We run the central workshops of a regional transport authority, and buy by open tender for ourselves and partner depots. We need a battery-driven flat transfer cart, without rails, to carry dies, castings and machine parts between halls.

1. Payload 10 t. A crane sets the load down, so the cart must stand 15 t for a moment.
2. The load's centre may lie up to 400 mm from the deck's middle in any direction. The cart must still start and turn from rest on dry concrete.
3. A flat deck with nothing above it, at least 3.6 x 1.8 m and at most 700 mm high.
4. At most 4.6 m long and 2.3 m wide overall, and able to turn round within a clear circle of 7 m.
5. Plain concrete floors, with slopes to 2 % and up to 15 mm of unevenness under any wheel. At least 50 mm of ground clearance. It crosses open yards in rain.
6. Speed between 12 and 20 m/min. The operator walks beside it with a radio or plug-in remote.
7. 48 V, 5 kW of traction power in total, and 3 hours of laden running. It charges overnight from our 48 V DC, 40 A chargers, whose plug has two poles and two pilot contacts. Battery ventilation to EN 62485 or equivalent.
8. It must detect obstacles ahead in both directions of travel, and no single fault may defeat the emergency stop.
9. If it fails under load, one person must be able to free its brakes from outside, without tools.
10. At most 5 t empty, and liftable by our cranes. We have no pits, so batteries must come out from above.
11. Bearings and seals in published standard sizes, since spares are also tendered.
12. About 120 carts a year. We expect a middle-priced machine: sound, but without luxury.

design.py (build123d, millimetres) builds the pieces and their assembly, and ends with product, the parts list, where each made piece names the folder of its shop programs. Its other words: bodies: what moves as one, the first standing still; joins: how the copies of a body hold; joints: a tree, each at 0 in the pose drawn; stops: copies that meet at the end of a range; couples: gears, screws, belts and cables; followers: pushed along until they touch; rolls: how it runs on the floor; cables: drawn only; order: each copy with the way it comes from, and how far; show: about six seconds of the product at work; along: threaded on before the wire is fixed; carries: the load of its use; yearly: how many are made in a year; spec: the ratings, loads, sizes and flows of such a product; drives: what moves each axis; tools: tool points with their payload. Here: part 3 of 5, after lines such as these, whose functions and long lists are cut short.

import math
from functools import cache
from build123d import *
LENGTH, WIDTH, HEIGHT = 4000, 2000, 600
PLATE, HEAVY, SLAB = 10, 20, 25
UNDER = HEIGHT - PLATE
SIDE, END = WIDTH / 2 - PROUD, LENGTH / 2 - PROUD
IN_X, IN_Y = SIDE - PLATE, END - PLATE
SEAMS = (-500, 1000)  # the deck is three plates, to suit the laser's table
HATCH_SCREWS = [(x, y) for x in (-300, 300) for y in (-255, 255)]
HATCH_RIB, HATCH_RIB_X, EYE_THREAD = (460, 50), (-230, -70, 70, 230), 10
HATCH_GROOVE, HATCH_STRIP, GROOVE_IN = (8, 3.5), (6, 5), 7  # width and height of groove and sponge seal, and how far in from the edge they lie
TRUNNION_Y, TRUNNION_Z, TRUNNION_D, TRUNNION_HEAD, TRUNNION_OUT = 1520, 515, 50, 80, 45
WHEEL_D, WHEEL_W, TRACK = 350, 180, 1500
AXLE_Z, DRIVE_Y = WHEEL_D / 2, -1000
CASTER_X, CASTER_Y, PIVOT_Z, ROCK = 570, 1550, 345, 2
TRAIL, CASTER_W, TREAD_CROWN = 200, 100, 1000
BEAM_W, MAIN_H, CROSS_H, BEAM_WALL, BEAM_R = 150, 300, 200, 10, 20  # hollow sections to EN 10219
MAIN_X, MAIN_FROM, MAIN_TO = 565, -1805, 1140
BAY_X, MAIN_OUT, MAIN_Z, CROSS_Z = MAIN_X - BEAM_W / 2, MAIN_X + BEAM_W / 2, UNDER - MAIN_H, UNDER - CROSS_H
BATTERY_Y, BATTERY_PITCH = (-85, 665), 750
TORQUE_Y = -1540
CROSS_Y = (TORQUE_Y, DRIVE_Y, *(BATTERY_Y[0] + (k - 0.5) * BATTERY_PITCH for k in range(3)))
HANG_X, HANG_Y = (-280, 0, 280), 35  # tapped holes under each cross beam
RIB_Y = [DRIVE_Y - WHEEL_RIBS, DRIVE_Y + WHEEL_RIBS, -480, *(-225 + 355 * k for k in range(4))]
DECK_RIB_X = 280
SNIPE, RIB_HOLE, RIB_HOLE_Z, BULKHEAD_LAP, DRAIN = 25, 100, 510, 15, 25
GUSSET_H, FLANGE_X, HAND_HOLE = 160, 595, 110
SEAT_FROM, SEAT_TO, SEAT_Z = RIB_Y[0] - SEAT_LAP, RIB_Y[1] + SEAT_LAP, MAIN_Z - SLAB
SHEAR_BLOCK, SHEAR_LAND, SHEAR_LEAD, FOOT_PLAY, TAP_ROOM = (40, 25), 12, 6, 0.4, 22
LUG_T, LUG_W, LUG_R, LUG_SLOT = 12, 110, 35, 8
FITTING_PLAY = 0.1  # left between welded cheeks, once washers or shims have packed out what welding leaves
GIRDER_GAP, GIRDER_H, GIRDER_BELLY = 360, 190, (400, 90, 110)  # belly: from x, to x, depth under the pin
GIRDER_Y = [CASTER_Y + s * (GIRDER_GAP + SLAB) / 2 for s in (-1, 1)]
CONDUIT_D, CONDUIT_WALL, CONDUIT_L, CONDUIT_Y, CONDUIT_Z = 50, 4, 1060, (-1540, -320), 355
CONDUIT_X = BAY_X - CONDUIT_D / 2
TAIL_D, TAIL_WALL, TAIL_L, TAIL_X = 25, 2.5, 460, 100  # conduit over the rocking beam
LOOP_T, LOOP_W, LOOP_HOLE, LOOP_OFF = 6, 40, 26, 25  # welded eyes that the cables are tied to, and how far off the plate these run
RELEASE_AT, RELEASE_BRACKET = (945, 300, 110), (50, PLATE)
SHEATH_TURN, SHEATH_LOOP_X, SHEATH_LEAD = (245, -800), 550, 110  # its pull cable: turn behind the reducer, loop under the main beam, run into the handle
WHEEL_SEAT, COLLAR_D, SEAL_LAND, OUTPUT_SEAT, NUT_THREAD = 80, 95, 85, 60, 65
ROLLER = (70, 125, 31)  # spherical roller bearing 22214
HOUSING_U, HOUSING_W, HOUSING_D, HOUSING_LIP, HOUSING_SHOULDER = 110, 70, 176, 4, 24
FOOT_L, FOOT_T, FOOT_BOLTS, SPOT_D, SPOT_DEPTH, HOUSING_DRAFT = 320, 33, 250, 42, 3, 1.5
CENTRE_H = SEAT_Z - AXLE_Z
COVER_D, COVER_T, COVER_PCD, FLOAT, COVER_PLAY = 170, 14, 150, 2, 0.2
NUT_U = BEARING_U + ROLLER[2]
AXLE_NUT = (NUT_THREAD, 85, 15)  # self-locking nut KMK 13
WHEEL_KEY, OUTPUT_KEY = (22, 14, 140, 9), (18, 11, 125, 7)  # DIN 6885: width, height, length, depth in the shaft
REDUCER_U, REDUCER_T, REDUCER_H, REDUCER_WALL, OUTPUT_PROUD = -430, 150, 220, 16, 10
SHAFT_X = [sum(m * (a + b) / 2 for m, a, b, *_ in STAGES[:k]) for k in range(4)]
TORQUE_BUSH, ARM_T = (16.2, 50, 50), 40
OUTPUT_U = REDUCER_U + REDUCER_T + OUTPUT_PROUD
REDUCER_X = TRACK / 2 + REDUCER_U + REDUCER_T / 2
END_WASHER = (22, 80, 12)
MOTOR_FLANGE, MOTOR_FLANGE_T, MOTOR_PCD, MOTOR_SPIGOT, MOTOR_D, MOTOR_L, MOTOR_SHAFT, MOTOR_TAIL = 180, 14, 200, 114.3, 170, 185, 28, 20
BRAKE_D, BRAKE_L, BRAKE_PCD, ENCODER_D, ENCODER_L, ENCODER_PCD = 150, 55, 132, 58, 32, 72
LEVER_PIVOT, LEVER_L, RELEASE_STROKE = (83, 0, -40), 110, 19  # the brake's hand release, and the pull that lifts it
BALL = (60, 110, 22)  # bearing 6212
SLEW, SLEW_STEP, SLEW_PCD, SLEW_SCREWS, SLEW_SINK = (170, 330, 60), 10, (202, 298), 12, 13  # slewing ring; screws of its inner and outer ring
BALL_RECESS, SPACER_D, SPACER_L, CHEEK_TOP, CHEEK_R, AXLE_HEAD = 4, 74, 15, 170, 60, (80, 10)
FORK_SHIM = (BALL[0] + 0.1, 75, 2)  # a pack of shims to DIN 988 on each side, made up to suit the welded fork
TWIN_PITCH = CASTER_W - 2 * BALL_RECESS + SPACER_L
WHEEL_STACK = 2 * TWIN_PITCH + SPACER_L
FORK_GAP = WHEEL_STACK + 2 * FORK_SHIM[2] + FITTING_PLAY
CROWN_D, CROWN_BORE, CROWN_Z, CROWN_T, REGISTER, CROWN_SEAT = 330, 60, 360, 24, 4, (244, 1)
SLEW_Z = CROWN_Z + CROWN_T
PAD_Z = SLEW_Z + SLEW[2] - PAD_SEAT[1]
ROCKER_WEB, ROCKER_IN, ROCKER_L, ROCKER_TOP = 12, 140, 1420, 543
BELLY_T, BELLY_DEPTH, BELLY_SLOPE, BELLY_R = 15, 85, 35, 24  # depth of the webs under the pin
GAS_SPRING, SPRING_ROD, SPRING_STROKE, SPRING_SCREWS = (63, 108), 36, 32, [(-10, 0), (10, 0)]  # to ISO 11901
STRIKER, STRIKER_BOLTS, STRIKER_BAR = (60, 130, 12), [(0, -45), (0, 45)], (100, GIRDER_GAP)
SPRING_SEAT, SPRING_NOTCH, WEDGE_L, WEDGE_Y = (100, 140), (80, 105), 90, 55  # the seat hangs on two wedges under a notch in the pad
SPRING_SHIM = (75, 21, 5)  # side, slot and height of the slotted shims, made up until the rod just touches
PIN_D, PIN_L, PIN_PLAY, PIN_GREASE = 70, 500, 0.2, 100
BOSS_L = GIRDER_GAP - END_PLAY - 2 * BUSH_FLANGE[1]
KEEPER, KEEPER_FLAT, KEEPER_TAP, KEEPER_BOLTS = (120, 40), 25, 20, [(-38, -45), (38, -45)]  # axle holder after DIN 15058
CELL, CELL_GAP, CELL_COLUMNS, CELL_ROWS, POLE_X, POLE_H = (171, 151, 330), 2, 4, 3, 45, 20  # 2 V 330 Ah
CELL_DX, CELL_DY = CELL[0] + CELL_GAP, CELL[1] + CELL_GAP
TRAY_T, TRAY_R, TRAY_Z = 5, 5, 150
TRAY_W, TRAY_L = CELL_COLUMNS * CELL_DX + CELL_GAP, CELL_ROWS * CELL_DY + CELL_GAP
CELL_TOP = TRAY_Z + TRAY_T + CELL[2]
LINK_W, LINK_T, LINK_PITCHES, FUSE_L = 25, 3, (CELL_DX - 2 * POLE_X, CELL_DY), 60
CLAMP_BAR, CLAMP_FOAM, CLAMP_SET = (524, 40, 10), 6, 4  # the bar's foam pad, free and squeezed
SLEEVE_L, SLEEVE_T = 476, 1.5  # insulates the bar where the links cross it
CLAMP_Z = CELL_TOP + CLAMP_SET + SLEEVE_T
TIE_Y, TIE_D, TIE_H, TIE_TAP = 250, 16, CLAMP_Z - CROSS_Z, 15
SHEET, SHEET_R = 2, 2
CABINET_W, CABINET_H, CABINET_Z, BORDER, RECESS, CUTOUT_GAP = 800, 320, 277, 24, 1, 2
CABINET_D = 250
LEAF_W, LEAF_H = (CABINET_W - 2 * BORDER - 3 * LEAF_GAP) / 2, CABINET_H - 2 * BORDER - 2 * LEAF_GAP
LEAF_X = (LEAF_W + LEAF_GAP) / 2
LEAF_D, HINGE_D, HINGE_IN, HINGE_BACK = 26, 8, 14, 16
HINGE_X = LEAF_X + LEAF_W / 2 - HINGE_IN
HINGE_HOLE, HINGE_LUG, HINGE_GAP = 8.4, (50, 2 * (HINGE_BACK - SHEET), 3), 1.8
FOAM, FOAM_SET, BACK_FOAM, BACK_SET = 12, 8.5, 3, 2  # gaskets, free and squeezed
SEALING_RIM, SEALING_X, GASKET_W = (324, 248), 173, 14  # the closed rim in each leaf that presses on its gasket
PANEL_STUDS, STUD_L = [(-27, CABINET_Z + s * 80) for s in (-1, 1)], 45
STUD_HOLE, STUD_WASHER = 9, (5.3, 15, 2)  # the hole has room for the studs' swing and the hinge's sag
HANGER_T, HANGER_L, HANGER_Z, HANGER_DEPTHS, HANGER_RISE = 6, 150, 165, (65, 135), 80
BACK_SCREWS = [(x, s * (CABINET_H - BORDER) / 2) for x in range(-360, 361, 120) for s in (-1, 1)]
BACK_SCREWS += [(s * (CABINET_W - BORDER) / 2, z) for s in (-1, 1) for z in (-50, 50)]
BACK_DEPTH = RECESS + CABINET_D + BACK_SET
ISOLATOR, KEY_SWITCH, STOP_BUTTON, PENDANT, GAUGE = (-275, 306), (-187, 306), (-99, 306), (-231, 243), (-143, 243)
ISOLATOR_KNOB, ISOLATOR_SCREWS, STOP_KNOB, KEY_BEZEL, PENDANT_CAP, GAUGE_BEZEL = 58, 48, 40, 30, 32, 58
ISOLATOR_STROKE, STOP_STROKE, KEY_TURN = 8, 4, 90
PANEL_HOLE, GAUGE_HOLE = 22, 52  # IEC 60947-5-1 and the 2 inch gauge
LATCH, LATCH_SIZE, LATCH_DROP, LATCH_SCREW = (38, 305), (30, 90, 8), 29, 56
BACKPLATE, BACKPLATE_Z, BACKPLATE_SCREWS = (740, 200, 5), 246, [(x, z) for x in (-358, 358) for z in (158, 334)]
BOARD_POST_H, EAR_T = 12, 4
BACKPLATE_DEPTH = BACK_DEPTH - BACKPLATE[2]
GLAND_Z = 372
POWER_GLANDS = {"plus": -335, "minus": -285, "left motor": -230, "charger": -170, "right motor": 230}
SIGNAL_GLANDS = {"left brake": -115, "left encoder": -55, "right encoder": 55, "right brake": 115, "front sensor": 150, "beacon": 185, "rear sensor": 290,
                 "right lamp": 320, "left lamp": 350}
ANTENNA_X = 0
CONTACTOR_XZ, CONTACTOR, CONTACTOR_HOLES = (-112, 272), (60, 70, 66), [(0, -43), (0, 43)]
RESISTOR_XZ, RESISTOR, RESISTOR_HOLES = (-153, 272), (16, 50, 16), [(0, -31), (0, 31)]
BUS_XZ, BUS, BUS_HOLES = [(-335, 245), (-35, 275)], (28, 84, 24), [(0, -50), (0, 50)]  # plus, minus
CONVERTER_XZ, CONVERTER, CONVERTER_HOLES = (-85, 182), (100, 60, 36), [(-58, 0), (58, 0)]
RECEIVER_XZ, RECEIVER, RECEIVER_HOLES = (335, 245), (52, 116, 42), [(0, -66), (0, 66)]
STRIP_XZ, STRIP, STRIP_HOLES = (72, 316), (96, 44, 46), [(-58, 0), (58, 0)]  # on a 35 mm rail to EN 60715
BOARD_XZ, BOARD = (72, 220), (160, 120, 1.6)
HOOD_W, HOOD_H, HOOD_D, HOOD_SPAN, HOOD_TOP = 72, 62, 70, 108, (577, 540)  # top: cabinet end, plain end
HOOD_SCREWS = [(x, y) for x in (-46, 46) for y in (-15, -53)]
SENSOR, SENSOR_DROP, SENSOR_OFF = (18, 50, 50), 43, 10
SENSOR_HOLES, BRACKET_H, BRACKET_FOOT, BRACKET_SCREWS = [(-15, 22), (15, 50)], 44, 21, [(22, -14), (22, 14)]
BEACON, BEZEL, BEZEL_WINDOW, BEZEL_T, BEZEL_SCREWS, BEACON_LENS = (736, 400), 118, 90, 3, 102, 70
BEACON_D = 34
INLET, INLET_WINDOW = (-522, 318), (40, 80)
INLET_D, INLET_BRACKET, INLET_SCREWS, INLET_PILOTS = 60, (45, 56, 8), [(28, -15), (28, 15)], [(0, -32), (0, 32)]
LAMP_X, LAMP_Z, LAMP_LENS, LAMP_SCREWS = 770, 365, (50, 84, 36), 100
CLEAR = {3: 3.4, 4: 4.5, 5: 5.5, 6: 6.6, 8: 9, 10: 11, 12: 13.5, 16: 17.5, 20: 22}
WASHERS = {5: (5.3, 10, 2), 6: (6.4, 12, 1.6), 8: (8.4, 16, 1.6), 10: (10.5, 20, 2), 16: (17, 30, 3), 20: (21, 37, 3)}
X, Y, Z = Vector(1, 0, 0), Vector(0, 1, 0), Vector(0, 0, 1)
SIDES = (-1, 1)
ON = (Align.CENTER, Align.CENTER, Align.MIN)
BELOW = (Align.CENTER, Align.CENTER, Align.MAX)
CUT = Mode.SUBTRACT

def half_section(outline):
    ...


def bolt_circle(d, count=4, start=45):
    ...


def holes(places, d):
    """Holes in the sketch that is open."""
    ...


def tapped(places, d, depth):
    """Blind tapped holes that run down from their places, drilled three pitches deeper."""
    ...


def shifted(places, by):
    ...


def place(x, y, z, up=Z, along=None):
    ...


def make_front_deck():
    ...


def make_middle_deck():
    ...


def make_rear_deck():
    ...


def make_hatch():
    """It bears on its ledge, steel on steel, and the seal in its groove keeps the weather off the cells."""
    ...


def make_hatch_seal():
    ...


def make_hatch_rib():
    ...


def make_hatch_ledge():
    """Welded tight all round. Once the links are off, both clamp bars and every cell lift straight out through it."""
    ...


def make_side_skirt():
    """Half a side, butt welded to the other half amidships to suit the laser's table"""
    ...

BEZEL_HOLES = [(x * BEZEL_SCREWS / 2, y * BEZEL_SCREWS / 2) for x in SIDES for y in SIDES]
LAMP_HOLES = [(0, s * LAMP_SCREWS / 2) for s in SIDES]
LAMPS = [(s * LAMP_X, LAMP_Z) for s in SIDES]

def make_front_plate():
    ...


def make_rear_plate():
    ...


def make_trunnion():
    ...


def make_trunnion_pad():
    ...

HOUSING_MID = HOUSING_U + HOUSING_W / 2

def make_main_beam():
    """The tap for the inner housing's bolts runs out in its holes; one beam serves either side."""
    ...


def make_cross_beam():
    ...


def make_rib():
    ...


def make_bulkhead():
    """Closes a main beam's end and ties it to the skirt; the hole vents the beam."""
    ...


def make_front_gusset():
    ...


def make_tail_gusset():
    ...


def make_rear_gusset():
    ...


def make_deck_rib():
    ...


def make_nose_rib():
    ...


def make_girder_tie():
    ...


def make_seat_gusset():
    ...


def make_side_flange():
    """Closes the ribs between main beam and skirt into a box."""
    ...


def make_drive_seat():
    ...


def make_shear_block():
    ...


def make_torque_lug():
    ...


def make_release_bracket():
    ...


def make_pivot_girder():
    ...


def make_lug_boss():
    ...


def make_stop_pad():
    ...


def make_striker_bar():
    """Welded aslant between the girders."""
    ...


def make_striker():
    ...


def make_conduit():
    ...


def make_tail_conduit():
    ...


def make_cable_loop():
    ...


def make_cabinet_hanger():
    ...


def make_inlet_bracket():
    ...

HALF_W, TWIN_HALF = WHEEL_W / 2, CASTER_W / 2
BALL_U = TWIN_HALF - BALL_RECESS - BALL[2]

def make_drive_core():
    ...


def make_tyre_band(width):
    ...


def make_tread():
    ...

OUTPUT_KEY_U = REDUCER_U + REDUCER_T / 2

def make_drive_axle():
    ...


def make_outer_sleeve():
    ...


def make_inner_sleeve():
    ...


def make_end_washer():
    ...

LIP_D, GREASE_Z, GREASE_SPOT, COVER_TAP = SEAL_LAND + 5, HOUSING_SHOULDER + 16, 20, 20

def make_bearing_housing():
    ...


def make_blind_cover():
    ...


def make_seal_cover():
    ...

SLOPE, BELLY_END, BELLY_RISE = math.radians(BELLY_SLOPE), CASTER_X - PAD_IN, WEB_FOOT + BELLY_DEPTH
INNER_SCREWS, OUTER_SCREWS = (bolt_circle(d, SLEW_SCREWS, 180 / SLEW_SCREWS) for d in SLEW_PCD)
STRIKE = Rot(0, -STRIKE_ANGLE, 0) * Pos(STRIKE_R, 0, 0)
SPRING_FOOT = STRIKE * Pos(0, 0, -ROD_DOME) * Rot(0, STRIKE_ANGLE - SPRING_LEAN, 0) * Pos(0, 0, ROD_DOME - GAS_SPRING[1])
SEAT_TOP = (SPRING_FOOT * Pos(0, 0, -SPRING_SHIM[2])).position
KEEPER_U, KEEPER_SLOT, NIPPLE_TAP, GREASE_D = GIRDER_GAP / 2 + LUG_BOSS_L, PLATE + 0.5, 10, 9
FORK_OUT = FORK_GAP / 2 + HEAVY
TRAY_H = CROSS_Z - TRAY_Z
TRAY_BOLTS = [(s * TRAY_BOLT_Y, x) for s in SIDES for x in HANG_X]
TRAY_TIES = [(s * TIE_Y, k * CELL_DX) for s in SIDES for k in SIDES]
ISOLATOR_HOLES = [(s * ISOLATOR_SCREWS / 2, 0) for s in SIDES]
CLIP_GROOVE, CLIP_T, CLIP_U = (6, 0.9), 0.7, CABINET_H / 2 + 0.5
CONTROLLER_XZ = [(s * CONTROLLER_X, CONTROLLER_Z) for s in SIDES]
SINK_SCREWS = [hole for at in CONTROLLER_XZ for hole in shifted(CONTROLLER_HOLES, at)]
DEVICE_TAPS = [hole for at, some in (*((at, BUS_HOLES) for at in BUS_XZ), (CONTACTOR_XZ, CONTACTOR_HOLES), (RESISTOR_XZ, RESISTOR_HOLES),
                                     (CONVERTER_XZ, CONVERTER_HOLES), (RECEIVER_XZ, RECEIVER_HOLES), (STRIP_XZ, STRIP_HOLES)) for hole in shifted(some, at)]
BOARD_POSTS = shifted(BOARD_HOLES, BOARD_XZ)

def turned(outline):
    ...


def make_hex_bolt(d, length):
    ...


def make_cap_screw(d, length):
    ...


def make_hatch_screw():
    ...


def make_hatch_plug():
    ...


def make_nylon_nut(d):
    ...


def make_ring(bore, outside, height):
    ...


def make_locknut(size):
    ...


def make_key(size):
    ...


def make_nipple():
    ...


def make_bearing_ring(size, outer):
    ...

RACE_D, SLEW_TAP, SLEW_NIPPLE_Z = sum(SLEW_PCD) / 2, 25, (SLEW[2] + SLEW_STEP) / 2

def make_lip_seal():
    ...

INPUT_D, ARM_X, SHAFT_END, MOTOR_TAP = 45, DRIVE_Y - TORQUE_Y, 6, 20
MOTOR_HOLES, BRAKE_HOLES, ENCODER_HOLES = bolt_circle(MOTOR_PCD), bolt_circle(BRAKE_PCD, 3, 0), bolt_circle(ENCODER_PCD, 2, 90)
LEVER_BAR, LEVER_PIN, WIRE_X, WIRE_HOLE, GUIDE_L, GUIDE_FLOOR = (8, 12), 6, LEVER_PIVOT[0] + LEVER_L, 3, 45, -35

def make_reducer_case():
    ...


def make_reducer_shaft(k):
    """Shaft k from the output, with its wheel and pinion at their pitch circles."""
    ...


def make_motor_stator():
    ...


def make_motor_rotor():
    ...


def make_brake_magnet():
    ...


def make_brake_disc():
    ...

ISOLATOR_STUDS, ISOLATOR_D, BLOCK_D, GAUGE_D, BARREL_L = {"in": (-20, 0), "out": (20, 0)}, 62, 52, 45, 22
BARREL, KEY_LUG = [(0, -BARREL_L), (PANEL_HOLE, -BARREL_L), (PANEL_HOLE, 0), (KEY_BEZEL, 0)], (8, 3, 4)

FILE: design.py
@cache
def make_key_switch():
    with BuildPart() as switch:
        revolve(half_section([*BARREL, (KEY_BEZEL, 10, 1.5), (23.2, 10), (23.2, 6), (10.2, 6), (10.2, -10), (0, -10)]), Axis.Z)
        with BuildSketch(Plane.XY.offset(-10)):  # the quadrant in which the lock's lug turns
            Circle(KEY_LUG[0] + 0.5)
            with Locations((-KEY_LUG[1] / 2, -KEY_LUG[1] / 2)):
                Rectangle(PANEL_HOLE, PANEL_HOLE, align=Align.MIN, mode=Mode.INTERSECT)
        extrude(amount=KEY_LUG[2] + 0.1, mode=CUT)
    return switch.part


@cache
def make_switch_key():
    with BuildPart() as key:
        revolve(half_section([(0, -10), (10, -10), (10, 6), (23, 6), (23, 11), (0, 11)]), Axis.Z)
        with Locations((0, 0, -10)):
            Box(*KEY_LUG, align=(Align.MIN, Align.CENTER, Align.MIN))
        with BuildSketch(Plane.XZ):
            with Locations((0, 19)):
                RectangleRounded(21, 22, 6)
        extrude(amount=2, both=True)
    return key.part


@cache
def make_contact_block():
    with BuildPart() as block:
        with BuildSketch(Plane.XY.offset(-SHEET)):
            RectangleRounded(30, 42, 3)
        extrude(amount=SHEET - BLOCK_D)
        Cylinder(PANEL_HOLE / 2, BARREL_L + 2, align=BELOW, mode=CUT)
    return block.part


@cache
def make_pendant_socket():
    with BuildPart() as socket:
        revolve(half_section([(0, -BARREL_L), (PANEL_HOLE, -BARREL_L), (PANEL_HOLE, 0), (PENDANT_CAP - 2, 0), (PENDANT_CAP - 2, 3), (PANEL_HOLE, 3),
                              (PANEL_HOLE, 6), (PENDANT_CAP, 6), (PENDANT_CAP, 18, 2), (0, 18)]), Axis.Z)
        with Locations((0, -PENDANT_CAP / 2, 6)):
            Cylinder(5, 3, align=ON)  # the cap's tab
    return socket.part


@cache
def make_gauge():
    return turned([(0, -GAUGE_D), (GAUGE_HOLE, -GAUGE_D), (GAUGE_HOLE, 0), (GAUGE_BEZEL, 0), (GAUGE_BEZEL, 6, 2), (44, 6), (40, 3), (43, 3), (43, 1), (0, 1)])


@cache
def make_gauge_face():
    return turned([(0, 1), (43, 1), (43, 3), (0, 3)])


CAM_Z, CAM_T, CAM_SQUARE = -LEAF_D - FOAM_SET - SHEET, 5, 7


@cache
def make_latch_body():
    with BuildPart() as body:
        with BuildSketch():
            with Locations((0, -LATCH_DROP)):
                SlotOverall(LATCH_SIZE[1], LATCH_SIZE[0], rotation=90)
        extrude(amount=LATCH_SIZE[2])
        fillet(body.edges().group_by(Axis.Z)[-1], 2.5)
        Cylinder(PANEL_HOLE / 2, -CAM_Z - 0.1, align=BELOW)
        Hole(5.05)
        with Locations(place(0, -LATCH_SCREW, 0, -Z)):
            Cylinder(4 / 2, 7, align=BELOW, mode=CUT)
    return body.part


@cache
def make_latch_handle():
    with BuildPart() as handle:
        with BuildSketch(Plane.XY.offset(LATCH_SIZE[2] + 0.1)):
            with Locations((0, -LATCH_DROP + 3)):
                SlotOverall(74, 22, rotation=90)
        extrude(amount=6)
        fillet(handle.edges().group_by(Axis.Z)[-1], 2)
        with Locations((0, -47, LATCH_SIZE[2] + 4)):
            Cylinder(6.5, 3, align=ON, mode=CUT)  # key barrel
            Box(1.5, 8, 3, mode=CUT)
        with Locations((0, 0, CAM_Z)):
            Cylinder(5, LATCH_SIZE[2] + 1 - CAM_Z, align=ON)
            Box(CAM_SQUARE, CAM_SQUARE, CAM_T - 0.2, align=BELOW)
        tapped([place(0, 0, CAM_Z - CAM_T + 0.2, -Z)], 4, 10)
    return handle.part


@cache
def make_latch_cam():
    with BuildPart() as cam:
        with BuildSketch():
            with Locations((-12, 0)):
                SlotCenterToCenter(24, 18)
        extrude(amount=-CAM_T)
        top = cam.faces().sort_by(Axis.Z)[-1]
        chamfer(top.edges(), 7.5, 4.2, reference=top)  # the ramp that draws the door onto its gasket
        Cylinder(8, CAM_T, align=BELOW)
        Box(CAM_SQUARE, CAM_SQUARE, CAM_T, align=BELOW, mode=CUT)
    return cam.part


@cache
def make_sensor():
    with BuildPart() as sensor:
        with Locations((0, 0, SENSOR_OFF)):
            Box(*SENSOR, align=ON)
        with Locations(*[(0, s * 11, SENSOR_OFF + SENSOR[2]) for s in SIDES]):
            Cylinder(6.5, 1, align=BELOW, mode=CUT)  # sender and receiver lenses
        with Locations(*[place(0, y, z, X) for y, z in SENSOR_HOLES]):
            Hole(4 / 2)
    return sensor.part


BEACON_FLOOR, LAMP_BASE_T = -12, 6


@cache
def make_beacon_base():
    with BuildPart() as base:
        with BuildSketch():
            RectangleRounded(BEZEL - 2, BEZEL - 2, 3)
            holes(BEZEL_HOLES, CLEAR[4])
        extrude(amount=SHEET)
        with BuildSketch():
            RectangleRounded(BEZEL_WINDOW, BEZEL_WINDOW, 6)
        extrude(amount=-BEACON_D)
        with BuildSketch(Plane.XY.offset(SHEET)):
            RectangleRounded(BEZEL_WINDOW - 4, BEZEL_WINDOW - 4, 4)
        extrude(amount=BEACON_FLOOR - SHEET, mode=CUT)
    return base.part


@cache
def make_beacon_lens():
    with BuildPart() as lens:
        with Locations((0, 0, BEACON_FLOOR)):
            Cylinder(BEACON_LENS / 2, 30, align=ON)
        fillet(lens.edges().group_by(Axis.Z)[-1], 14)
    return lens.part


@cache
def make_lamp_base():
    with BuildPart() as base:
        with BuildSketch():
            SlotOverall(LAMP_SCREWS + 16, LAMP_LENS[0] + 6, rotation=90)
            holes(LAMP_HOLES, CLEAR[4])
        extrude(amount=LAMP_BASE_T)
    return base.part


@cache
def make_lamp_lens():
    with BuildPart() as lens:
        with BuildSketch(Plane.XY.offset(LAMP_BASE_T)):
            RectangleRounded(*LAMP_LENS[:2], 20)
        extrude(amount=LAMP_LENS[2])
        fillet(lens.edges().group_by(Axis.Z)[-1], 14)
    return lens.part


INLET_W, INLET_FLOOR = INLET_WINDOW[0] - 2, -16


@cache
def make_inlet_body():
    with BuildPart() as body:
        with Locations((0, 0, -1)):
            Box(INLET_W, INLET_WINDOW[1] - 2, INLET_D - 1, align=BELOW)
        Box(INLET_W - 4, INLET_WINDOW[1] - 6, -INLET_FLOOR, align=BELOW, mode=CUT)
        with Locations(*[(x, y, INLET_FLOOR) for x, y in INLET_PILOTS]):
            Cylinder(2, 6, align=BELOW, mode=CUT)
        with Locations(*[place(0, y, -PLATE - depth, X) for depth, y in INLET_SCREWS]):
            Hole(CLEAR[6] / 2)
    return body.part


@cache
def make_inlet_shroud():
    with BuildPart() as shroud:
        with BuildSketch(Plane.XY.offset(INLET_FLOOR)):
            RectangleRounded(22, 54, 7)
            with GridLocations(0, 25, 1, 2):
                RectangleRounded(16, 22, 5, mode=CUT)
        extrude(amount=-INLET_FLOOR - 2)
    return shroud.part


# ================================================================ where each copy stands; left is -x, and comes first
def across(x, y, z, thickness, way=1):
    """A plate upright across the cart, its middle on y."""
    return place(x, y + way * thickness / 2, z, -Y * way, X * way)


def lengthwise(x, y, z, thickness, way=1):
    """A plate upright along the cart, its middle on x."""
    return place(x - way * thickness / 2, y, z, X * way, Y * way)


def eye(x, y, z, out, run):
    """A cable loop that stands out from a face, for cables that run one way."""
    return place(*(Vector(x, y, z) - run * LOOP_T / 2), run, out.cross(run))


def on(frame, places, z=0, turn=Rot(0, 0, 0)):
    return [frame * Pos(x, y, z) * turn for x, y in places]


OVER = Rot(0, 180, 0)
FRONT, REAR = place(0, -END, 0, -Y, X), place(0, END, 0, Y, -X)
PANEL, BACK, MOUNT = (FRONT * Pos(0, 0, -depth) for depth in (RECESS, BACK_DEPTH, BACKPLATE_DEPTH))
CABINET = PANEL * Pos(0, CABINET_Z, 0)
CABINET_Y = RECESS - END
DRIVES = [place(s * TRACK / 2, DRIVE_Y, AXLE_Z, X * s, -Y) for s in SIDES]
HOUSINGS = [place(s * (TRACK / 2 + u * HOUSING_U), DRIVE_Y, AXLE_Z, X * s * u, Y * s * u) for s in SIDES for u in (1, -1)]  # outer, inner
REDUCERS = [drive * Pos(0, 0, REDUCER_U) for drive in DRIVES]
MOTORS = [reducer * Pos(SHAFT_X[-1], 0, 0) * Rot(0, 0, 180) for reducer in REDUCERS]
BRAKES = [motor * Pos(0, 0, -MOTOR_L) for motor in MOTORS]
ENCODERS = [brake * Pos(0, 0, -BRAKE_L) for brake in BRAKES]
LEVERS = [brake * Pos(*LEVER_PIVOT) for brake in BRAKES]
RELEASES = [place(s * RELEASE_AT[0], *RELEASE_AT[1:], X * s) for s in SIDES]
ROLLERS = [housing * Pos(0, 0, HOUSING_SHOULDER + FLOAT * (k % 2)) for k, housing in enumerate(HOUSINGS)]
PIVOT = place(0, CASTER_Y, PIVOT_Z, -Y, X)
CASTERS = [place(s * CASTER_X, CASTER_Y, 0) for s in SIDES]
PADS = [place(s * CASTER_X, CASTER_Y, 0, Z, X * s) for s in SIDES]
RINGS = [pad * Pos(0, 0, SLEW_Z) * Rot(0, 0, 360 / SLEW_SCREWS) for pad in PADS]  # turned by one screw, so that a grease gun passes the spring's seat
ARMS = [place(0, CASTER_Y, PIVOT_Z, Z, X * s) for s in SIDES]
STRIKERS, SPRINGS = ([arm * at for arm in ARMS] for at in (STRIKE, SPRING_FOOT))
CASTER_AXLES = [place(s * CASTER_X, CASTER_Y - TRAIL, AXLE_Z, X, Y) for s in SIDES]
CASTER_WHEELS = [axle * Pos(0, 0, s * TWIN_PITCH / 2) for axle in CASTER_AXLES for s in SIDES]
BALLS = [wheel * Pos(0, 0, z) for wheel in CASTER_WHEELS for z in (-BALL_U - BALL[2], BALL_U)]
TRAYS = [place(0, y, TRAY_Z, Z, Y) for y in BATTERY_Y]
HOODS = [end * Pos(0, top, 0) for end, top in zip((FRONT, REAR), HOOD_TOP)]
SENSORS = [hood * Pos(0, -SENSOR_DROP, 0) for hood in HOODS]
HANGER_BOLTS = [(s, CABINET_Y + depth, CABINET_Z + k * HANGER_RISE) for k in SIDES for s in SIDES for depth in HANGER_DEPTHS]
HANGER_X = CABINET_W / 2 + WASHERS[6][2]  # washers take up what welding leaves between hanger and cabinet
HINGES = [place(s * HINGE_X, CABINET_Y + HINGE_BACK, CABINET_Z) for s in SIDES]
LOCK = PANEL * Pos(*LATCH, 0)
TORQUE_GAP = TORQUE_BUSH[2] + 2 * WASHERS[16][2] + FITTING_PLAY  # the two washers in it go on either side of the bush, or both on one, as the lugs stand
TORQUE_OUT = TORQUE_GAP / 2 + LUG_T
TAIL_LOOP, BEAM_LOOP_Y, INLET_LOOP_Z, BEACON_LOOP_Z, LAMP_LOOPS = (TAIL_X, CROSS_Y[-1] + HANG_Y), -1740, 335, 415, (-450, -100, 450)
SHEATH_TURNS = [Vector(s * SHEATH_TURN[0], SHEATH_TURN[1], MAIN_Z - LOOP_OFF) for s in SIDES]
SHEATH_LEADS = [(release * Pos(0, 0, -GUIDE_L - SHEATH_LEAD)).position for release in RELEASES]
SHEATH_RUNS = [Vector(lead.X - turn.X, lead.Y - turn.Y).normalized() for turn, lead in zip(SHEATH_TURNS, SHEATH_LEADS)]
SHEATH_LOOPS = [turn + run * (SHEATH_LOOP_X - SHEATH_TURN[0]) / abs(run.X) for turn, run in zip(SHEATH_TURNS, SHEATH_RUNS)]

# The cells of a tray lie in series, to and fro along its rows; the second tray runs the other way round.
POLE_Z, END_POLE = CELL_TOP + POLE_H, (CELL_COLUMNS - 1) * CELL_DX / 2 + POLE_X
COLUMNS, ROWS = ([(k - (count - 1) / 2) * pitch for k in range(count)] for count, pitch in ((CELL_COLUMNS, CELL_DX), (CELL_ROWS, CELL_DY)))

CELLS = [(x, y + row, (-1) ** (tray + j)) for tray, y in enumerate(BATTERY_Y) for j, row in enumerate(ROWS) for x in COLUMNS]
END_POLES = [(s * (-1) ** tray * END_POLE, y + s * CELL_DY) for tray, y in enumerate(BATTERY_Y) for s in SIDES]  # minus, plus of each tray
LUG_POLES = [*END_POLES[:-1], (END_POLES[-1][0], END_POLES[-1][1] + FUSE_L)]  # the last one is the fuse's

AT = {
    "Front deck": [place(0, (SEAMS[0] - LENGTH / 2) / 2, UNDER)],
    "Middle deck": [place(0, sum(SEAMS) / 2, UNDER)],
    "Rear deck": [place(0, (SEAMS[1] + LENGTH / 2) / 2, UNDER)],
    "Hatch": [place(0, y, UNDER) for y in BATTERY_Y],
    "Hatch rib": [lengthwise(x, y, UNDER, PLATE) for y in BATTERY_Y for x in HATCH_RIB_X],
    "Hatch ledge": [place(0, y, UNDER - PLATE) for y in BATTERY_Y],
    "Hatch screw": [place(x, y + middle, HEIGHT) for middle in BATTERY_Y for x, y in HATCH_SCREWS],
    "Hatch seal": [place(0, y, UNDER + HATCH_GROOVE[1]) for y in BATTERY_Y],
    "Hatch plug": [place(0, y, HEIGHT) for y in BATTERY_Y],
    "Side skirt": [lengthwise(s * (SIDE - PLATE / 2), 0, UNDER, PLATE, way) for s in SIDES for way in SIDES],
    "Front plate": [FRONT * Pos(0, 0, -PLATE)],
    "Rear plate": [REAR * Pos(0, 0, -PLATE)],
    "Trunnion": [place(s * SIDE, k * TRUNNION_Y, TRUNNION_Z, X * s) for s in SIDES for k in SIDES],
    "Trunnion pad": [place(s * IN_X, k * TRUNNION_Y, TRUNNION_Z, -X * s) for s in SIDES for k in SIDES],
    "Main beam": [place(s * MAIN_X, MAIN_FROM, UNDER - MAIN_H / 2, Y, -X) for s in SIDES],
    "Cross beam": [place(0, y, UNDER - CROSS_H / 2, X, Y) for y in CROSS_Y],
    "Rib": [across(s * MAIN_OUT, y, UNDER, PLATE, s) for s in SIDES for y in RIB_Y],
    "Bulkhead": [across(s * (BAY_X - BULKHEAD_LAP), y, UNDER, HEAVY, s) for s in SIDES for y in (MAIN_FROM - HEAVY / 2, MAIN_TO + HEAVY / 2)],
    "Front gusset": [lengthwise(s * MAIN_X, -IN_Y, UNDER, HEAVY) for s in SIDES],
    "Tail gusset": [lengthwise(s * MAIN_X, MAIN_TO + HEAVY, UNDER, HEAVY) for s in SIDES],
    "Rear gusset": [lengthwise(s * MAIN_X, IN_Y, UNDER, HEAVY, -1) for s in SIDES],
    "Deck rib": [lengthwise(k * DECK_RIB_X, y + BEAM_W / 2, UNDER, HEAVY) for y in CROSS_Y[:2] for k in (-1, 0, 1)],
    "Nose rib": [lengthwise(s * DECK_RIB_X, -IN_Y, UNDER, HEAVY) for s in SIDES],
    "Girder tie": [lengthwise(s * DECK_RIB_X, CROSS_Y[-1] + BEAM_W / 2, UNDER, HEAVY) for s in SIDES],
    "Seat gusset": [lengthwise(s * (TRACK / 2 + HOUSING_U + HEAVY / 2 - 5), RIB_Y[0] + PLATE / 2, UNDER, HEAVY) for s in SIDES],
    "Side flange": [place(s * (FLANGE_X + IN_X) / 2, SEAT_TO, MAIN_Z - PLATE, Z, Y) for s in SIDES],
    "Drive seat": [place(s * TRACK / 2, DRIVE_Y, SEAT_Z, Z, X * s) for s in SIDES],
    "Shear block": [lengthwise(s * (TRACK / 2 + u * HOUSING_MID), DRIVE_Y + k * (FOOT_L + FOOT_PLAY) / 2, SEAT_Z, HEAVY, k) for s in SIDES for u in SIDES for k in SIDES],
    "Torque lug": [lengthwise(s * REDUCER_X + k * (TORQUE_OUT - LUG_T / 2), TORQUE_Y, AXLE_Z, LUG_T) for s in SIDES for k in SIDES],
    "Release bracket": [lengthwise(s * (RELEASE_AT[0] - RELEASE_BRACKET[1] / 2), *RELEASE_AT[1:], RELEASE_BRACKET[1]) for s in SIDES],
    "Pivot girder": [across(0, y, PIVOT_Z, SLAB) for y in GIRDER_Y],
    "Lug boss": [PIVOT * turn * Pos(0, 0, GIRDER_GAP / 2) for turn in (Rot(0, 0, 0), OVER)],
    "Stop pad": [place(s * ROCKER_L / 2, CASTER_Y, UNDER - PLATE) for s in SIDES],
    "Striker bar": [striker * Pos(0, 0, STRIKER[2]) for striker in STRIKERS],
    "Striker": STRIKERS,
    "Striker bolt": [at for striker in STRIKERS for at in on(striker, STRIKER_BOLTS, 0, OVER)],
    "Conduit": [place(s * CONDUIT_X, y, CONDUIT_Z, Y) for s in SIDES for y in CONDUIT_Y],
    "Tail conduit": [place(TAIL_X, CASTER_Y - TAIL_L / 2, UNDER - TAIL_D / 2, Y)],
    "Cable loop": [eye(*TAIL_LOOP, CROSS_Z, -Z, Y), *(eye(s * BAY_X, BEAM_LOOP_Y, z, -X * s, Y) for s, z in zip(SIDES, (INLET_LOOP_Z, BEACON_LOOP_Z))),
                   *(eye(x, IN_Y, LAMP_Z, -Y, X) for x in LAMP_LOOPS), *(eye(at.X, at.Y, MAIN_Z, -Z, run) for at, run in zip(SHEATH_LOOPS, SHEATH_RUNS))],
    "Cabinet hanger": [lengthwise(s * (HANGER_X + HANGER_T / 2), -IN_Y, UNDER, HANGER_T) for s in SIDES],
    "Inlet bracket": [lengthwise(INLET[0] + (INLET_W + INLET_BRACKET[2]) / 2, -IN_Y, INLET[1], INLET_BRACKET[2])],

    "Drive core": DRIVES,
    "Tread": DRIVES,
    "Tread band": DRIVES,
    "Drive axle": DRIVES,
    "Wheel key": [drive * place(WHEEL_SEAT / 2 - WHEEL_KEY[3], 0, 0, X, Z) for drive in DRIVES],
    "Output key": [drive * place(OUTPUT_SEAT / 2 - OUTPUT_KEY[3], 0, OUTPUT_KEY_U, X, Z) for drive in DRIVES],
    "Outer sleeve": [drive * Pos(0, 0, HALF_W) for drive in DRIVES],
    "Inner sleeve": [drive * Pos(0, 0, OUTPUT_U) for drive in DRIVES],
    "Axle nut": [drive * Pos(0, 0, NUT_U) for drive in DRIVES],
    "End washer": [reducer * Pos(0, 0, -OUTPUT_PROUD) * OVER for reducer in REDUCERS] + [axle * Pos(0, 0, FORK_OUT) for axle in CASTER_AXLES],
    "Bearing housing": HOUSINGS,
    "Roller bearing inner": ROLLERS,
    "Roller bearing outer": ROLLERS,
    "Housing seal": [housing * Pos(0, 0, HOUSING_LIP) for housing in HOUSINGS],
    "Cover seal": [housing * Pos(0, 0, HOUSING_W + COVER_T - HOUSING_LIP) * OVER for housing in HOUSINGS[1::2]],
    "Blind cover": [housing * Pos(0, 0, HOUSING_W) for housing in HOUSINGS[::2]],
    "Seal cover": [housing * Pos(0, 0, HOUSING_W) for housing in HOUSINGS[1::2]],
    "Cover bolt": [at for housing in HOUSINGS for at in on(housing, bolt_circle(COVER_PCD), HOUSING_W + COVER_T)],
    "Housing washer": [housing * place(s * FOOT_BOLTS / 2, CENTRE_H - FOOT_T + SPOT_DEPTH, HOUSING_W / 2, -Y) for housing in HOUSINGS for s in SIDES],
    "Grease nipple": [housing * place(0, SPOT_DEPTH - HOUSING_D / 2, GREASE_Z, -Y) for housing in HOUSINGS]
    + [outer * place(SLEW[1] / 2, 0, SLEW_NIPPLE_Z, X) for outer in RINGS] + [PIVOT * place(0, 0, s * PIN_L / 2, Z * s) for s in SIDES],
    "Reducer case": REDUCERS,
    "Reducer output": REDUCERS,
    "Reducer slow shaft": [reducer * Pos(SHAFT_X[1], 0, 0) for reducer in REDUCERS],
    "Reducer fast shaft": [reducer * Pos(SHAFT_X[2], 0, 0) for reducer in REDUCERS],
    "Reducer input": MOTORS,
    "Torque bush": [reducer * Pos(ARM_X, 0, (REDUCER_T - TORQUE_BUSH[2]) / 2) for reducer in REDUCERS],
    "Torque washer": [place(s * (REDUCER_X + k * out), TORQUE_Y, AXLE_Z, X * s * k) for s in SIDES for k in SIDES for out in (TORQUE_BUSH[2] / 2, TORQUE_OUT)],
    "Torque bolt": [place(s * (REDUCER_X - TORQUE_OUT - WASHERS[16][2]), TORQUE_Y, AXLE_Z, -X * s) for s in SIDES],
    "Torque nut": [place(s * (REDUCER_X + TORQUE_OUT + WASHERS[16][2]), TORQUE_Y, AXLE_Z, X * s) for s in SIDES],
    "Motor stator": MOTORS,
    "Motor rotor": MOTORS,
    "Motor screw": [at for motor in MOTORS for at in on(motor, MOTOR_HOLES, -MOTOR_FLANGE_T, OVER)],
    "Brake magnet": BRAKES,
    "Brake disc": BRAKES,
    "Brake lever": LEVERS,
    "Release guide": RELEASES,
    "Release handle": RELEASES,
    "Release nut": [release * Pos(0, 0, -RELEASE_BRACKET[1]) * OVER for release in RELEASES],
    "Brake screw": [at for encoder in ENCODERS for at in on(encoder, BRAKE_HOLES, 0, OVER)],
    "Encoder body": ENCODERS,
    "Encoder disc": ENCODERS,
    "Encoder screw": [at for encoder in ENCODERS for at in on(encoder, ENCODER_HOLES, -2, OVER)],

    "Rocker web": [PIVOT * Pos(0, 0, z) for z in (ROCKER_IN / 2, -ROCKER_IN / 2 - ROCKER_WEB)],
    "Rocker top": [place(0, CASTER_Y, ROCKER_TOP)],
    "Rocker belly": [place(0, CASTER_Y, PIVOT_Z - BELLY_DEPTH - BELLY_T)],
    "Rocker cap": [lengthwise(s * x, CASTER_Y, PAD_Z + SLAB, PLATE) for s in SIDES for x in (BELLY_END + PLATE / 2, ROCKER_L / 2 - 1.5 * PLATE)],
    "Caster pad": [pad * Pos(0, 0, PAD_Z) for pad in PADS],
    "Rocker boss": [PIVOT],
    "Pivot bush": [PIVOT * turn * Pos(0, 0, BOSS_L / 2) for turn in (Rot(0, 0, 0), OVER)],
    "Pivot pin": [PIVOT],
    "Keeper": [PIVOT * Pos(0, 0, KEEPER_U)],
    "Keeper bolt": on(PIVOT, KEEPER_BOLTS, KEEPER_U + PLATE),
    "Gas spring": SPRINGS,
    "Spring rod": SPRINGS,
    "Spring shim": [spring * Pos(0, 0, -SPRING_SHIM[2]) for spring in SPRINGS],
    "Spring seat": [spring * Pos(0, 0, -SPRING_SHIM[2] - HEAVY) for spring in SPRINGS],
    "Seat wedge": [across(s * SEAT_TOP.X, CASTER_Y + k * WEDGE_Y, PAD_Z, ROCKER_WEB, s) for s in SIDES for k in SIDES],
    "Spring screw": [at for spring in SPRINGS for at in on(spring, SPRING_SCREWS, -SPRING_SHIM[2] - HEAVY, OVER)],
    "Slewing ring outer": RINGS,
    "Slewing ring inner": [caster * Pos(0, 0, SLEW_Z) for caster in CASTERS],
    "Head screw": [at for pad in PADS for at in on(pad, OUTER_SCREWS, SLEW_Z + SLEW_STEP + SLEW_SINK, OVER)],
    "Crown screw": [at for caster in CASTERS for at in on(caster, INNER_SCREWS, CROWN_Z, OVER)],
    "Fork crown": [caster * Pos(0, 0, CROWN_Z) for caster in CASTERS],
    "Fork cheek": [axle * Pos(0, 0, z) for axle in CASTER_AXLES for z in (-FORK_OUT, FORK_GAP / 2)],
    "Caster core": CASTER_WHEELS,
    "Caster tread": CASTER_WHEELS,
    "Caster band": CASTER_WHEELS,
    "Caster axle": CASTER_AXLES,
    "Ball bearing inner": BALLS,
    "Ball bearing outer": BALLS,
    "Middle spacer": [wheel * Pos(0, 0, -BALL_U) for wheel in CASTER_WHEELS],
    "Side spacer": [axle * Pos(0, 0, k * TWIN_PITCH - SPACER_L / 2) for axle in CASTER_AXLES for k in (-1, 0, 1)],
    "Fork shim": [axle * Pos(0, 0, z) for axle in CASTER_AXLES for z in (-WHEEL_STACK / 2 - FORK_SHIM[2], WHEEL_STACK / 2)],

    "Battery tray": TRAYS,
    "Tray end": [lengthwise(s * (TRAY_W + TRAY_T) / 2, y, TRAY_Z + TRAY_T, TRAY_T) for y in BATTERY_Y for s in SIDES],
    "Cell": [place(x, y, TRAY_Z + TRAY_T, Z, X * way) for x, y, way in CELLS],
    "Clamp bar": [place(s * CELL_DX, y, CLAMP_Z, Z, Y) for y in BATTERY_Y for s in SIDES],
    "Tie post": [at for tray in TRAYS for at in on(tray, TRAY_TIES, TRAY_H)],
    "Tie screw": [at for tray in TRAYS for at in on(tray, TRAY_TIES, TRAY_H + TIE_H + CLAMP_BAR[2])],
    "Cell link": [place(x + CELL_DX / 2, y + row, POLE_Z) for y in BATTERY_Y for row in ROWS for x in COLUMNS[:-1]],
    "Row link": [place(-s * (-1) ** tray * END_POLE, y + s * CELL_DY / 2, POLE_Z, Z, Y) for tray, y in enumerate(BATTERY_Y) for s in SIDES],
    "Cable lug": [place(x, y, POLE_Z, Z, X * math.copysign(1, x)) for x, y in LUG_POLES],
    "Main fuse": [place(*END_POLES[-1], POLE_Z, Z, Y)],
    "Pole bolt": [place(x + s * POLE_X, y, POLE_Z + LINK_T) for x, y, _ in CELLS for s in SIDES] + [place(*LUG_POLES[-1], POLE_Z + LINK_T)],
    "Hanger washer": [at for tray in TRAYS for at in on(tray, TRAY_BOLTS, TRAY_H - TRAY_T, OVER)],

    "Cabinet shell": [place(0, CABINET_Y + CABINET_D / 2, CABINET_Z + s * CABINET_H / 2, -Z * s, -X * s) for s in SIDES],
    "Front frame": [CABINET * Pos(0, 0, -SHEET)],
    "Rear frame": [CABINET * Pos(0, 0, -CABINET_D)],
    "Mullion": [CABINET * Pos(0, 0, CAM_Z)],
    "Door gasket": on(CABINET, [(s * SEALING_X, 0) for s in SIDES], CAM_Z + SHEET),
    "Sealing rim": [place(s * SEALING_X - u * SEALING_RIM[0] / 2, CABINET_Y + (SHEET + LEAF_D) / 2, CABINET_Z, X * u, Z) for s in SIDES for u in SIDES],
    "Control panel": [CABINET * Pos(-LEAF_X, 0, 0)],
    "Door": [CABINET * Pos(LEAF_X, 0, 0)],
    "Hinge rod": HINGES,
    "Hinge lug": [place(s * HINGE_X, CABINET_Y + HINGE_BACK, CABINET_Z + u * (LEAF_H / 2 + HINGE_GAP), Z * u, X * s) for s in SIDES for u in SIDES],
    "Hinge washer": [hinge * place(0, 0, u * (LEAF_H / 2 + 0.1), Z * u) for hinge in HINGES for u in SIDES],
    "Hinge clip": [hinge * Pos(0, 0, z) for hinge in HINGES for z in (-CLIP_U - CLIP_T - 0.1, CLIP_U + 0.1)],
    "Panel stud": on(PANEL, PANEL_STUDS, -SHEET, OVER),
    "Stud spacer": on(PANEL, PANEL_STUDS, -SHEET, OVER),
    "Stud washer": on(PANEL, PANEL_STUDS, CAM_Z, OVER),
    "Stud nut": on(PANEL, PANEL_STUDS, CAM_Z - STUD_WASHER[2], OVER),
    "Side clinch nut": [place(s * (CABINET_W / 2 - SHEET), y, z, -X * s) for s, y, z in HANGER_BOLTS],
    "Cabinet washer": [place(s * CABINET_W / 2, y, z, X * s) for s, y, z in HANGER_BOLTS],
    "Cabinet bolt": [place(s * (HANGER_X + HANGER_T), y, z, X * s) for s, y, z in HANGER_BOLTS],
    "Back clinch nut": on(CABINET, BACK_SCREWS, SHEET - CABINET_D),
    "Back gasket": [CABINET * Pos(0, 0, -CABINET_D - BACK_FOAM)],
    "Back spacer": on(CABINET, BACK_SCREWS, -CABINET_D - BACK_SET),
    "Cabinet back": [BACK * Pos(0, CABINET_Z, -SHEET)],
    "Back screw": on(BACK * Pos(0, CABINET_Z, 0), BACK_SCREWS, -SHEET, OVER),
    "Power gland": on(BACK, [(x, GLAND_Z) for x in POWER_GLANDS.values()], -SHEET, OVER),
    "Power gland nut": on(BACK, [(x, GLAND_Z) for x in POWER_GLANDS.values()]),
    "Signal gland": on(BACK, [(x, GLAND_Z) for x in SIGNAL_GLANDS.values()], -SHEET, OVER),
    "Signal gland nut": on(BACK, [(x, GLAND_Z) for x in (*SIGNAL_GLANDS.values(), ANTENNA_X)]),
    "Aerial": on(BACK, [(ANTENNA_X, GLAND_Z)], -SHEET, OVER),
    "Backplate nut": on(BACK, BACKPLATE_SCREWS, -SHEET, OVER),
    "Backplate": [MOUNT * Pos(0, BACKPLATE_Z, -BACKPLATE[2])],
    "Backplate screw": on(MOUNT, BACKPLATE_SCREWS),
    "Motor controller": on(MOUNT, CONTROLLER_XZ),
    "Heat sink": on(BACK, CONTROLLER_XZ, -SHEET, OVER),
    "Sink screw": on(MOUNT, SINK_SCREWS, EAR_T),
    "Contactor": on(MOUNT, [CONTACTOR_XZ]),
    "Precharge resistor": on(MOUNT, [RESISTOR_XZ]),
    "Bus bar": on(MOUNT, BUS_XZ),
    "Converter": on(MOUNT, [CONVERTER_XZ]),
    "Radio receiver": on(MOUNT, [RECEIVER_XZ]),
    "Terminal strip": on(MOUNT, [STRIP_XZ]),
    "Device screw": on(MOUNT, DEVICE_TAPS, EAR_T),
    "Board post": on(MOUNT, BOARD_POSTS, -BACKPLATE[2]),
    "Logic board": on(MOUNT, [BOARD_XZ], BOARD_POST_H - BACKPLATE[2]),
    "Board screw": on(MOUNT, BOARD_POSTS, BOARD_POST_H - BACKPLATE[2] + BOARD[2]),
    "Isolator": on(PANEL, [ISOLATOR]),
    "Isolator plunger": on(PANEL, [ISOLATOR]),
    "Isolator knob": on(PANEL, [ISOLATOR]),
    "Isolator screw": on(PANEL, shifted(ISOLATOR_HOLES, ISOLATOR)),
    "Key switch": on(PANEL, [KEY_SWITCH], 0, Rot(0, 0, KEY_TURN / 2)),
    "Switch key": on(PANEL, [KEY_SWITCH], 0, Rot(0, 0, KEY_TURN / 2)),
    "Stop button": on(PANEL, [STOP_BUTTON]),
    "Stop mushroom": on(PANEL, [STOP_BUTTON]),
    "Contact block": on(PANEL, [KEY_SWITCH, STOP_BUTTON]),
    "Pendant socket": on(PANEL, [PENDANT]),
    "Panel nut": on(PANEL, [PENDANT, LATCH], -SHEET, OVER),
    "Battery gauge": on(PANEL, [GAUGE]),
    "Gauge face": on(PANEL, [GAUGE]),
    "Gauge nut": on(PANEL, [GAUGE], -SHEET, OVER),
    "Latch body": [LOCK],
    "Latch handle": [LOCK],
    "Latch cam": [LOCK * Pos(0, 0, CAM_Z)],
    "Latch screw": on(LOCK, [(0, -LATCH_SCREW)], -SHEET, OVER) + on(LOCK, [(0, 0)], CAM_Z - CAM_T, OVER),

    "Sensor hood": HOODS,
    "Hood screw": [at for hood in HOODS for at in on(hood, HOOD_SCREWS, SHEET)],
    "Sensor bracket": SENSORS,
    "Bracket screw": [at for sensor in SENSORS for at in on(sensor, BRACKET_SCREWS, SHEET)],
    "Obstacle sensor": SENSORS,
    "Sensor screw": [sensor * place(SENSOR[0] / 2 + SHEET, y, z, X) for sensor in SENSORS for y, z in SENSOR_HOLES],
    "Grommet": [sensor * Pos(0, 0, -PLATE) for sensor in SENSORS] + on(REAR, LAMPS, -PLATE),
    "Beacon base": on(FRONT, [BEACON]),
    "Beacon lens": on(FRONT, [BEACON]),
    "Beacon bezel": on(FRONT, [BEACON], SHEET),
    "Bezel screw": on(FRONT, shifted(BEZEL_HOLES, BEACON), SHEET + BEZEL_T),
    "Lamp base": on(REAR, LAMPS),
    "Lamp lens": on(REAR, LAMPS),
    "Lamp screw": [at for lamp in LAMPS for at in on(REAR, shifted(LAMP_HOLES, lamp), LAMP_BASE_T)],
    "Charging inlet": on(FRONT, [INLET]),
    "Inlet shroud": on(FRONT, [INLET]),
    "Inlet screw": [place(INLET[0] - INLET_W / 2, depth - IN_Y, INLET[1] + z, -X) for depth, z in INLET_SCREWS],
}
AT["Conduit bush"] = [conduit * end for conduit in AT["Conduit"] for end in (OVER, Pos(0, 0, CONDUIT_L))]
AT["Tail bush"] = [conduit * end for conduit in AT["Tail conduit"] for end in (OVER, Pos(0, 0, TAIL_L))]
AT["Loop grommet"] = [loop * Pos(0, LOOP_OFF, 0) for loop in AT["Cable loop"]]
AT["Clamp pad"] = [bar * Pos(0, 0, -SLEEVE_T - CLAMP_FOAM) for bar in AT["Clamp bar"]]
AT["Cell link cover"], AT["Row link cover"] = AT["Cell link"], AT["Row link"]
AT["Clamp sleeve"], AT["Lug cover"], AT["Fuse cover"] = AT["Clamp bar"], AT["Cable lug"], AT["Main fuse"]
AT["End bolt"] = [washer * Pos(0, 0, END_WASHER[2]) for washer in AT["End washer"]]
AT["Housing bolt"] = [washer * Pos(0, 0, WASHERS[20][2]) for washer in AT["Housing washer"]]
AT["Hanger bolt"] = [washer * Pos(0, 0, WASHERS[10][2]) for washer in AT["Hanger washer"]]

if __name__ == "__main__":
    assembly = Compound(children=[
        *[at * make_front_deck() for at in AT["Front deck"]],  # Front deck
        *[at * make_middle_deck() for at in AT["Middle deck"]],  # Middle deck
        *[at * make_rear_deck() for at in AT["Rear deck"]],  # Rear deck
        *[at * make_hatch() for at in AT["Hatch"]],  # Hatch
        *[at * make_hatch_rib() for at in AT["Hatch rib"]],  # Hatch rib
        *[at * make_hatch_ledge() for at in AT["Hatch ledge"]],  # Hatch ledge
        *[at * make_hatch_screw() for at in AT["Hatch screw"]],  # Hatch screw
        *[at * make_hatch_seal() for at in AT["Hatch seal"]],  # Hatch seal
        *[at * make_hatch_plug() for at in AT["Hatch plug"]],  # Hatch plug
        *[at * make_side_skirt() for at in AT["Side skirt"]],  # Side skirt
        *[at * make_front_plate() for at in AT["Front plate"]],  # Front plate
        *[at * make_rear_plate() for at in AT["Rear plate"]],  # Rear plate
        *[at * make_trunnion() for at in AT["Trunnion"]],  # Trunnion
        *[at * make_trunnion_pad() for at in AT["Trunnion pad"]],  # Trunnion pad
        *[at * make_main_beam() for at in AT["Main beam"]],  # Main beam
        *[at * make_cross_beam() for at in AT["Cross beam"]],  # Cross beam
        *[at * make_rib() for at in AT["Rib"]],  # Rib
        *[at * make_bulkhead() for at in AT["Bulkhead"]],  # Bulkhead
        *[at * make_front_gusset() for at in AT["Front gusset"]],  # Front gusset
        *[at * make_tail_gusset() for at in AT["Tail gusset"]],  # Tail gusset
        *[at * make_rear_gusset() for at in AT["Rear gusset"]],  # Rear gusset
        *[at * make_deck_rib() for at in AT["Deck rib"]],  # Deck rib
        *[at * make_nose_rib() for at in AT["Nose rib"]],  # Nose rib
        *[at * make_girder_tie() for at in AT["Girder tie"]],  # Girder tie
        *[at * make_seat_gusset() for at in AT["Seat gusset"]],  # Seat gusset
        *[at * make_side_flange() for at in AT["Side flange"]],  # Side flange
        *[at * make_drive_seat() for at in AT["Drive seat"]],  # Drive seat
        *[at * make_shear_block() for at in AT["Shear block"]],  # Shear block
        *[at * make_torque_lug() for at in AT["Torque lug"]],  # Torque lug
        *[at * make_release_bracket() for at in AT["Release bracket"]],  # Release bracket
        *[at * make_pivot_girder() for at in AT["Pivot girder"]],  # Pivot girder

        *[at * make_lug_boss() for at in AT["Lug boss"]],  # Lug boss
        *[at * make_stop_pad() for at in AT["Stop pad"]],  # Stop pad
        *[at * make_striker_bar() for at in AT["Striker bar"]],  # Striker bar
        *[at * make_striker() for at in AT["Striker"]],  # Striker
        *[at * make_hex_bolt(10, 30) for at in AT["Striker bolt"]],  # Striker bolt
        *[at * make_conduit() for at in AT["Conduit"]],  # Conduit
        *[at * make_tail_conduit() for at in AT["Tail conduit"]],  # Tail conduit
        *[at * make_cable_loop() for at in AT["Cable loop"]],  # Cable loop
        *[at * make_cabinet_hanger() for at in AT["Cabinet hanger"]],  # Cabinet hanger
        *[at * make_inlet_bracket() for at in AT["Inlet bracket"]],  # Inlet bracket
        *[at * make_drive_core() for at in AT["Drive core"]],  # Drive core
        *[at * make_tread() for at in AT["Tread"]],  # Tread
        *[at * make_tyre_band(WHEEL_W) for at in AT["Tread band"]],  # Tread band
        *[at * make_drive_axle() for at in AT["Drive axle"]],  # Drive axle
        *[at * make_key(WHEEL_KEY) for at in AT["Wheel key"]],  # Wheel key
        *[at * make_key(OUTPUT_KEY) for at in AT["Output key"]],  # Output key
        *[at * make_outer_sleeve() for at in AT["Outer sleeve"]],  # Outer sleeve
        *[at * make_inner_sleeve() for at in AT["Inner sleeve"]],  # Inner sleeve
        *[at * make_locknut(AXLE_NUT) for at in AT["Axle nut"]],  # Axle nut
        *[at * make_end_washer() for at in AT["End washer"]],  # End washer
        *[at * make_hex_bolt(20, 45) for at in AT["End bolt"]],  # End bolt
        *[at * make_bearing_housing() for at in AT["Bearing housing"]],  # Bearing housing
        *[at * make_bearing_ring(ROLLER, False) for at in AT["Roller bearing inner"]],  # Roller bearing inner
        *[at * make_bearing_ring(ROLLER, True) for at in AT["Roller bearing outer"]],  # Roller bearing outer
        *[at * make_lip_seal() for at in AT["Housing seal"]],  # Housing seal
        *[at * make_lip_seal() for at in AT["Cover seal"]],  # Cover seal
        *[at * make_blind_cover() for at in AT["Blind cover"]],  # Blind cover
        *[at * make_seal_cover() for at in AT["Seal cover"]],  # Seal cover
        *[at * make_hex_bolt(10, 30) for at in AT["Cover bolt"]],  # Cover bolt
        *[at * make_ring(*WASHERS[20]) for at in AT["Housing washer"]],  # Housing washer
        *[at * make_hex_bolt(20, 55) for at in AT["Housing bolt"]],  # Housing bolt
        *[at * make_nipple() for at in AT["Grease nipple"]],  # Grease nipple
        *[at * make_reducer_case() for at in AT["Reducer case"]],  # Reducer case
        *[at * make_reducer_shaft(0) for at in AT["Reducer output"]],  # Reducer output
        *[at * make_reducer_shaft(1) for at in AT["Reducer slow shaft"]],  # Reducer slow shaft
        *[at * make_reducer_shaft(2) for at in AT["Reducer fast shaft"]],  # Reducer fast shaft
        *[at * make_reducer_shaft(3) for at in AT["Reducer input"]],  # Reducer input
        *[at * make_ring(*TORQUE_BUSH) for at in AT["Torque bush"]],  # Torque bush
        *[at * make_ring(*WASHERS[16]) for at in AT["Torque washer"]],  # Torque washer
        *[at * make_hex_bolt(16, 110) for at in AT["Torque bolt"]],  # Torque bolt
        *[at * make_nylon_nut(16) for at in AT["Torque nut"]],  # Torque nut
        *[at * make_motor_stator() for at in AT["Motor stator"]],  # Motor stator
        *[at * make_motor_rotor() for at in AT["Motor rotor"]],  # Motor rotor
        *[at * make_cap_screw(12, 30) for at in AT["Motor screw"]],  # Motor screw
        *[at * make_brake_magnet() for at in AT["Brake magnet"]],  # Brake magnet
        *[at * make_brake_disc() for at in AT["Brake disc"]],  # Brake disc
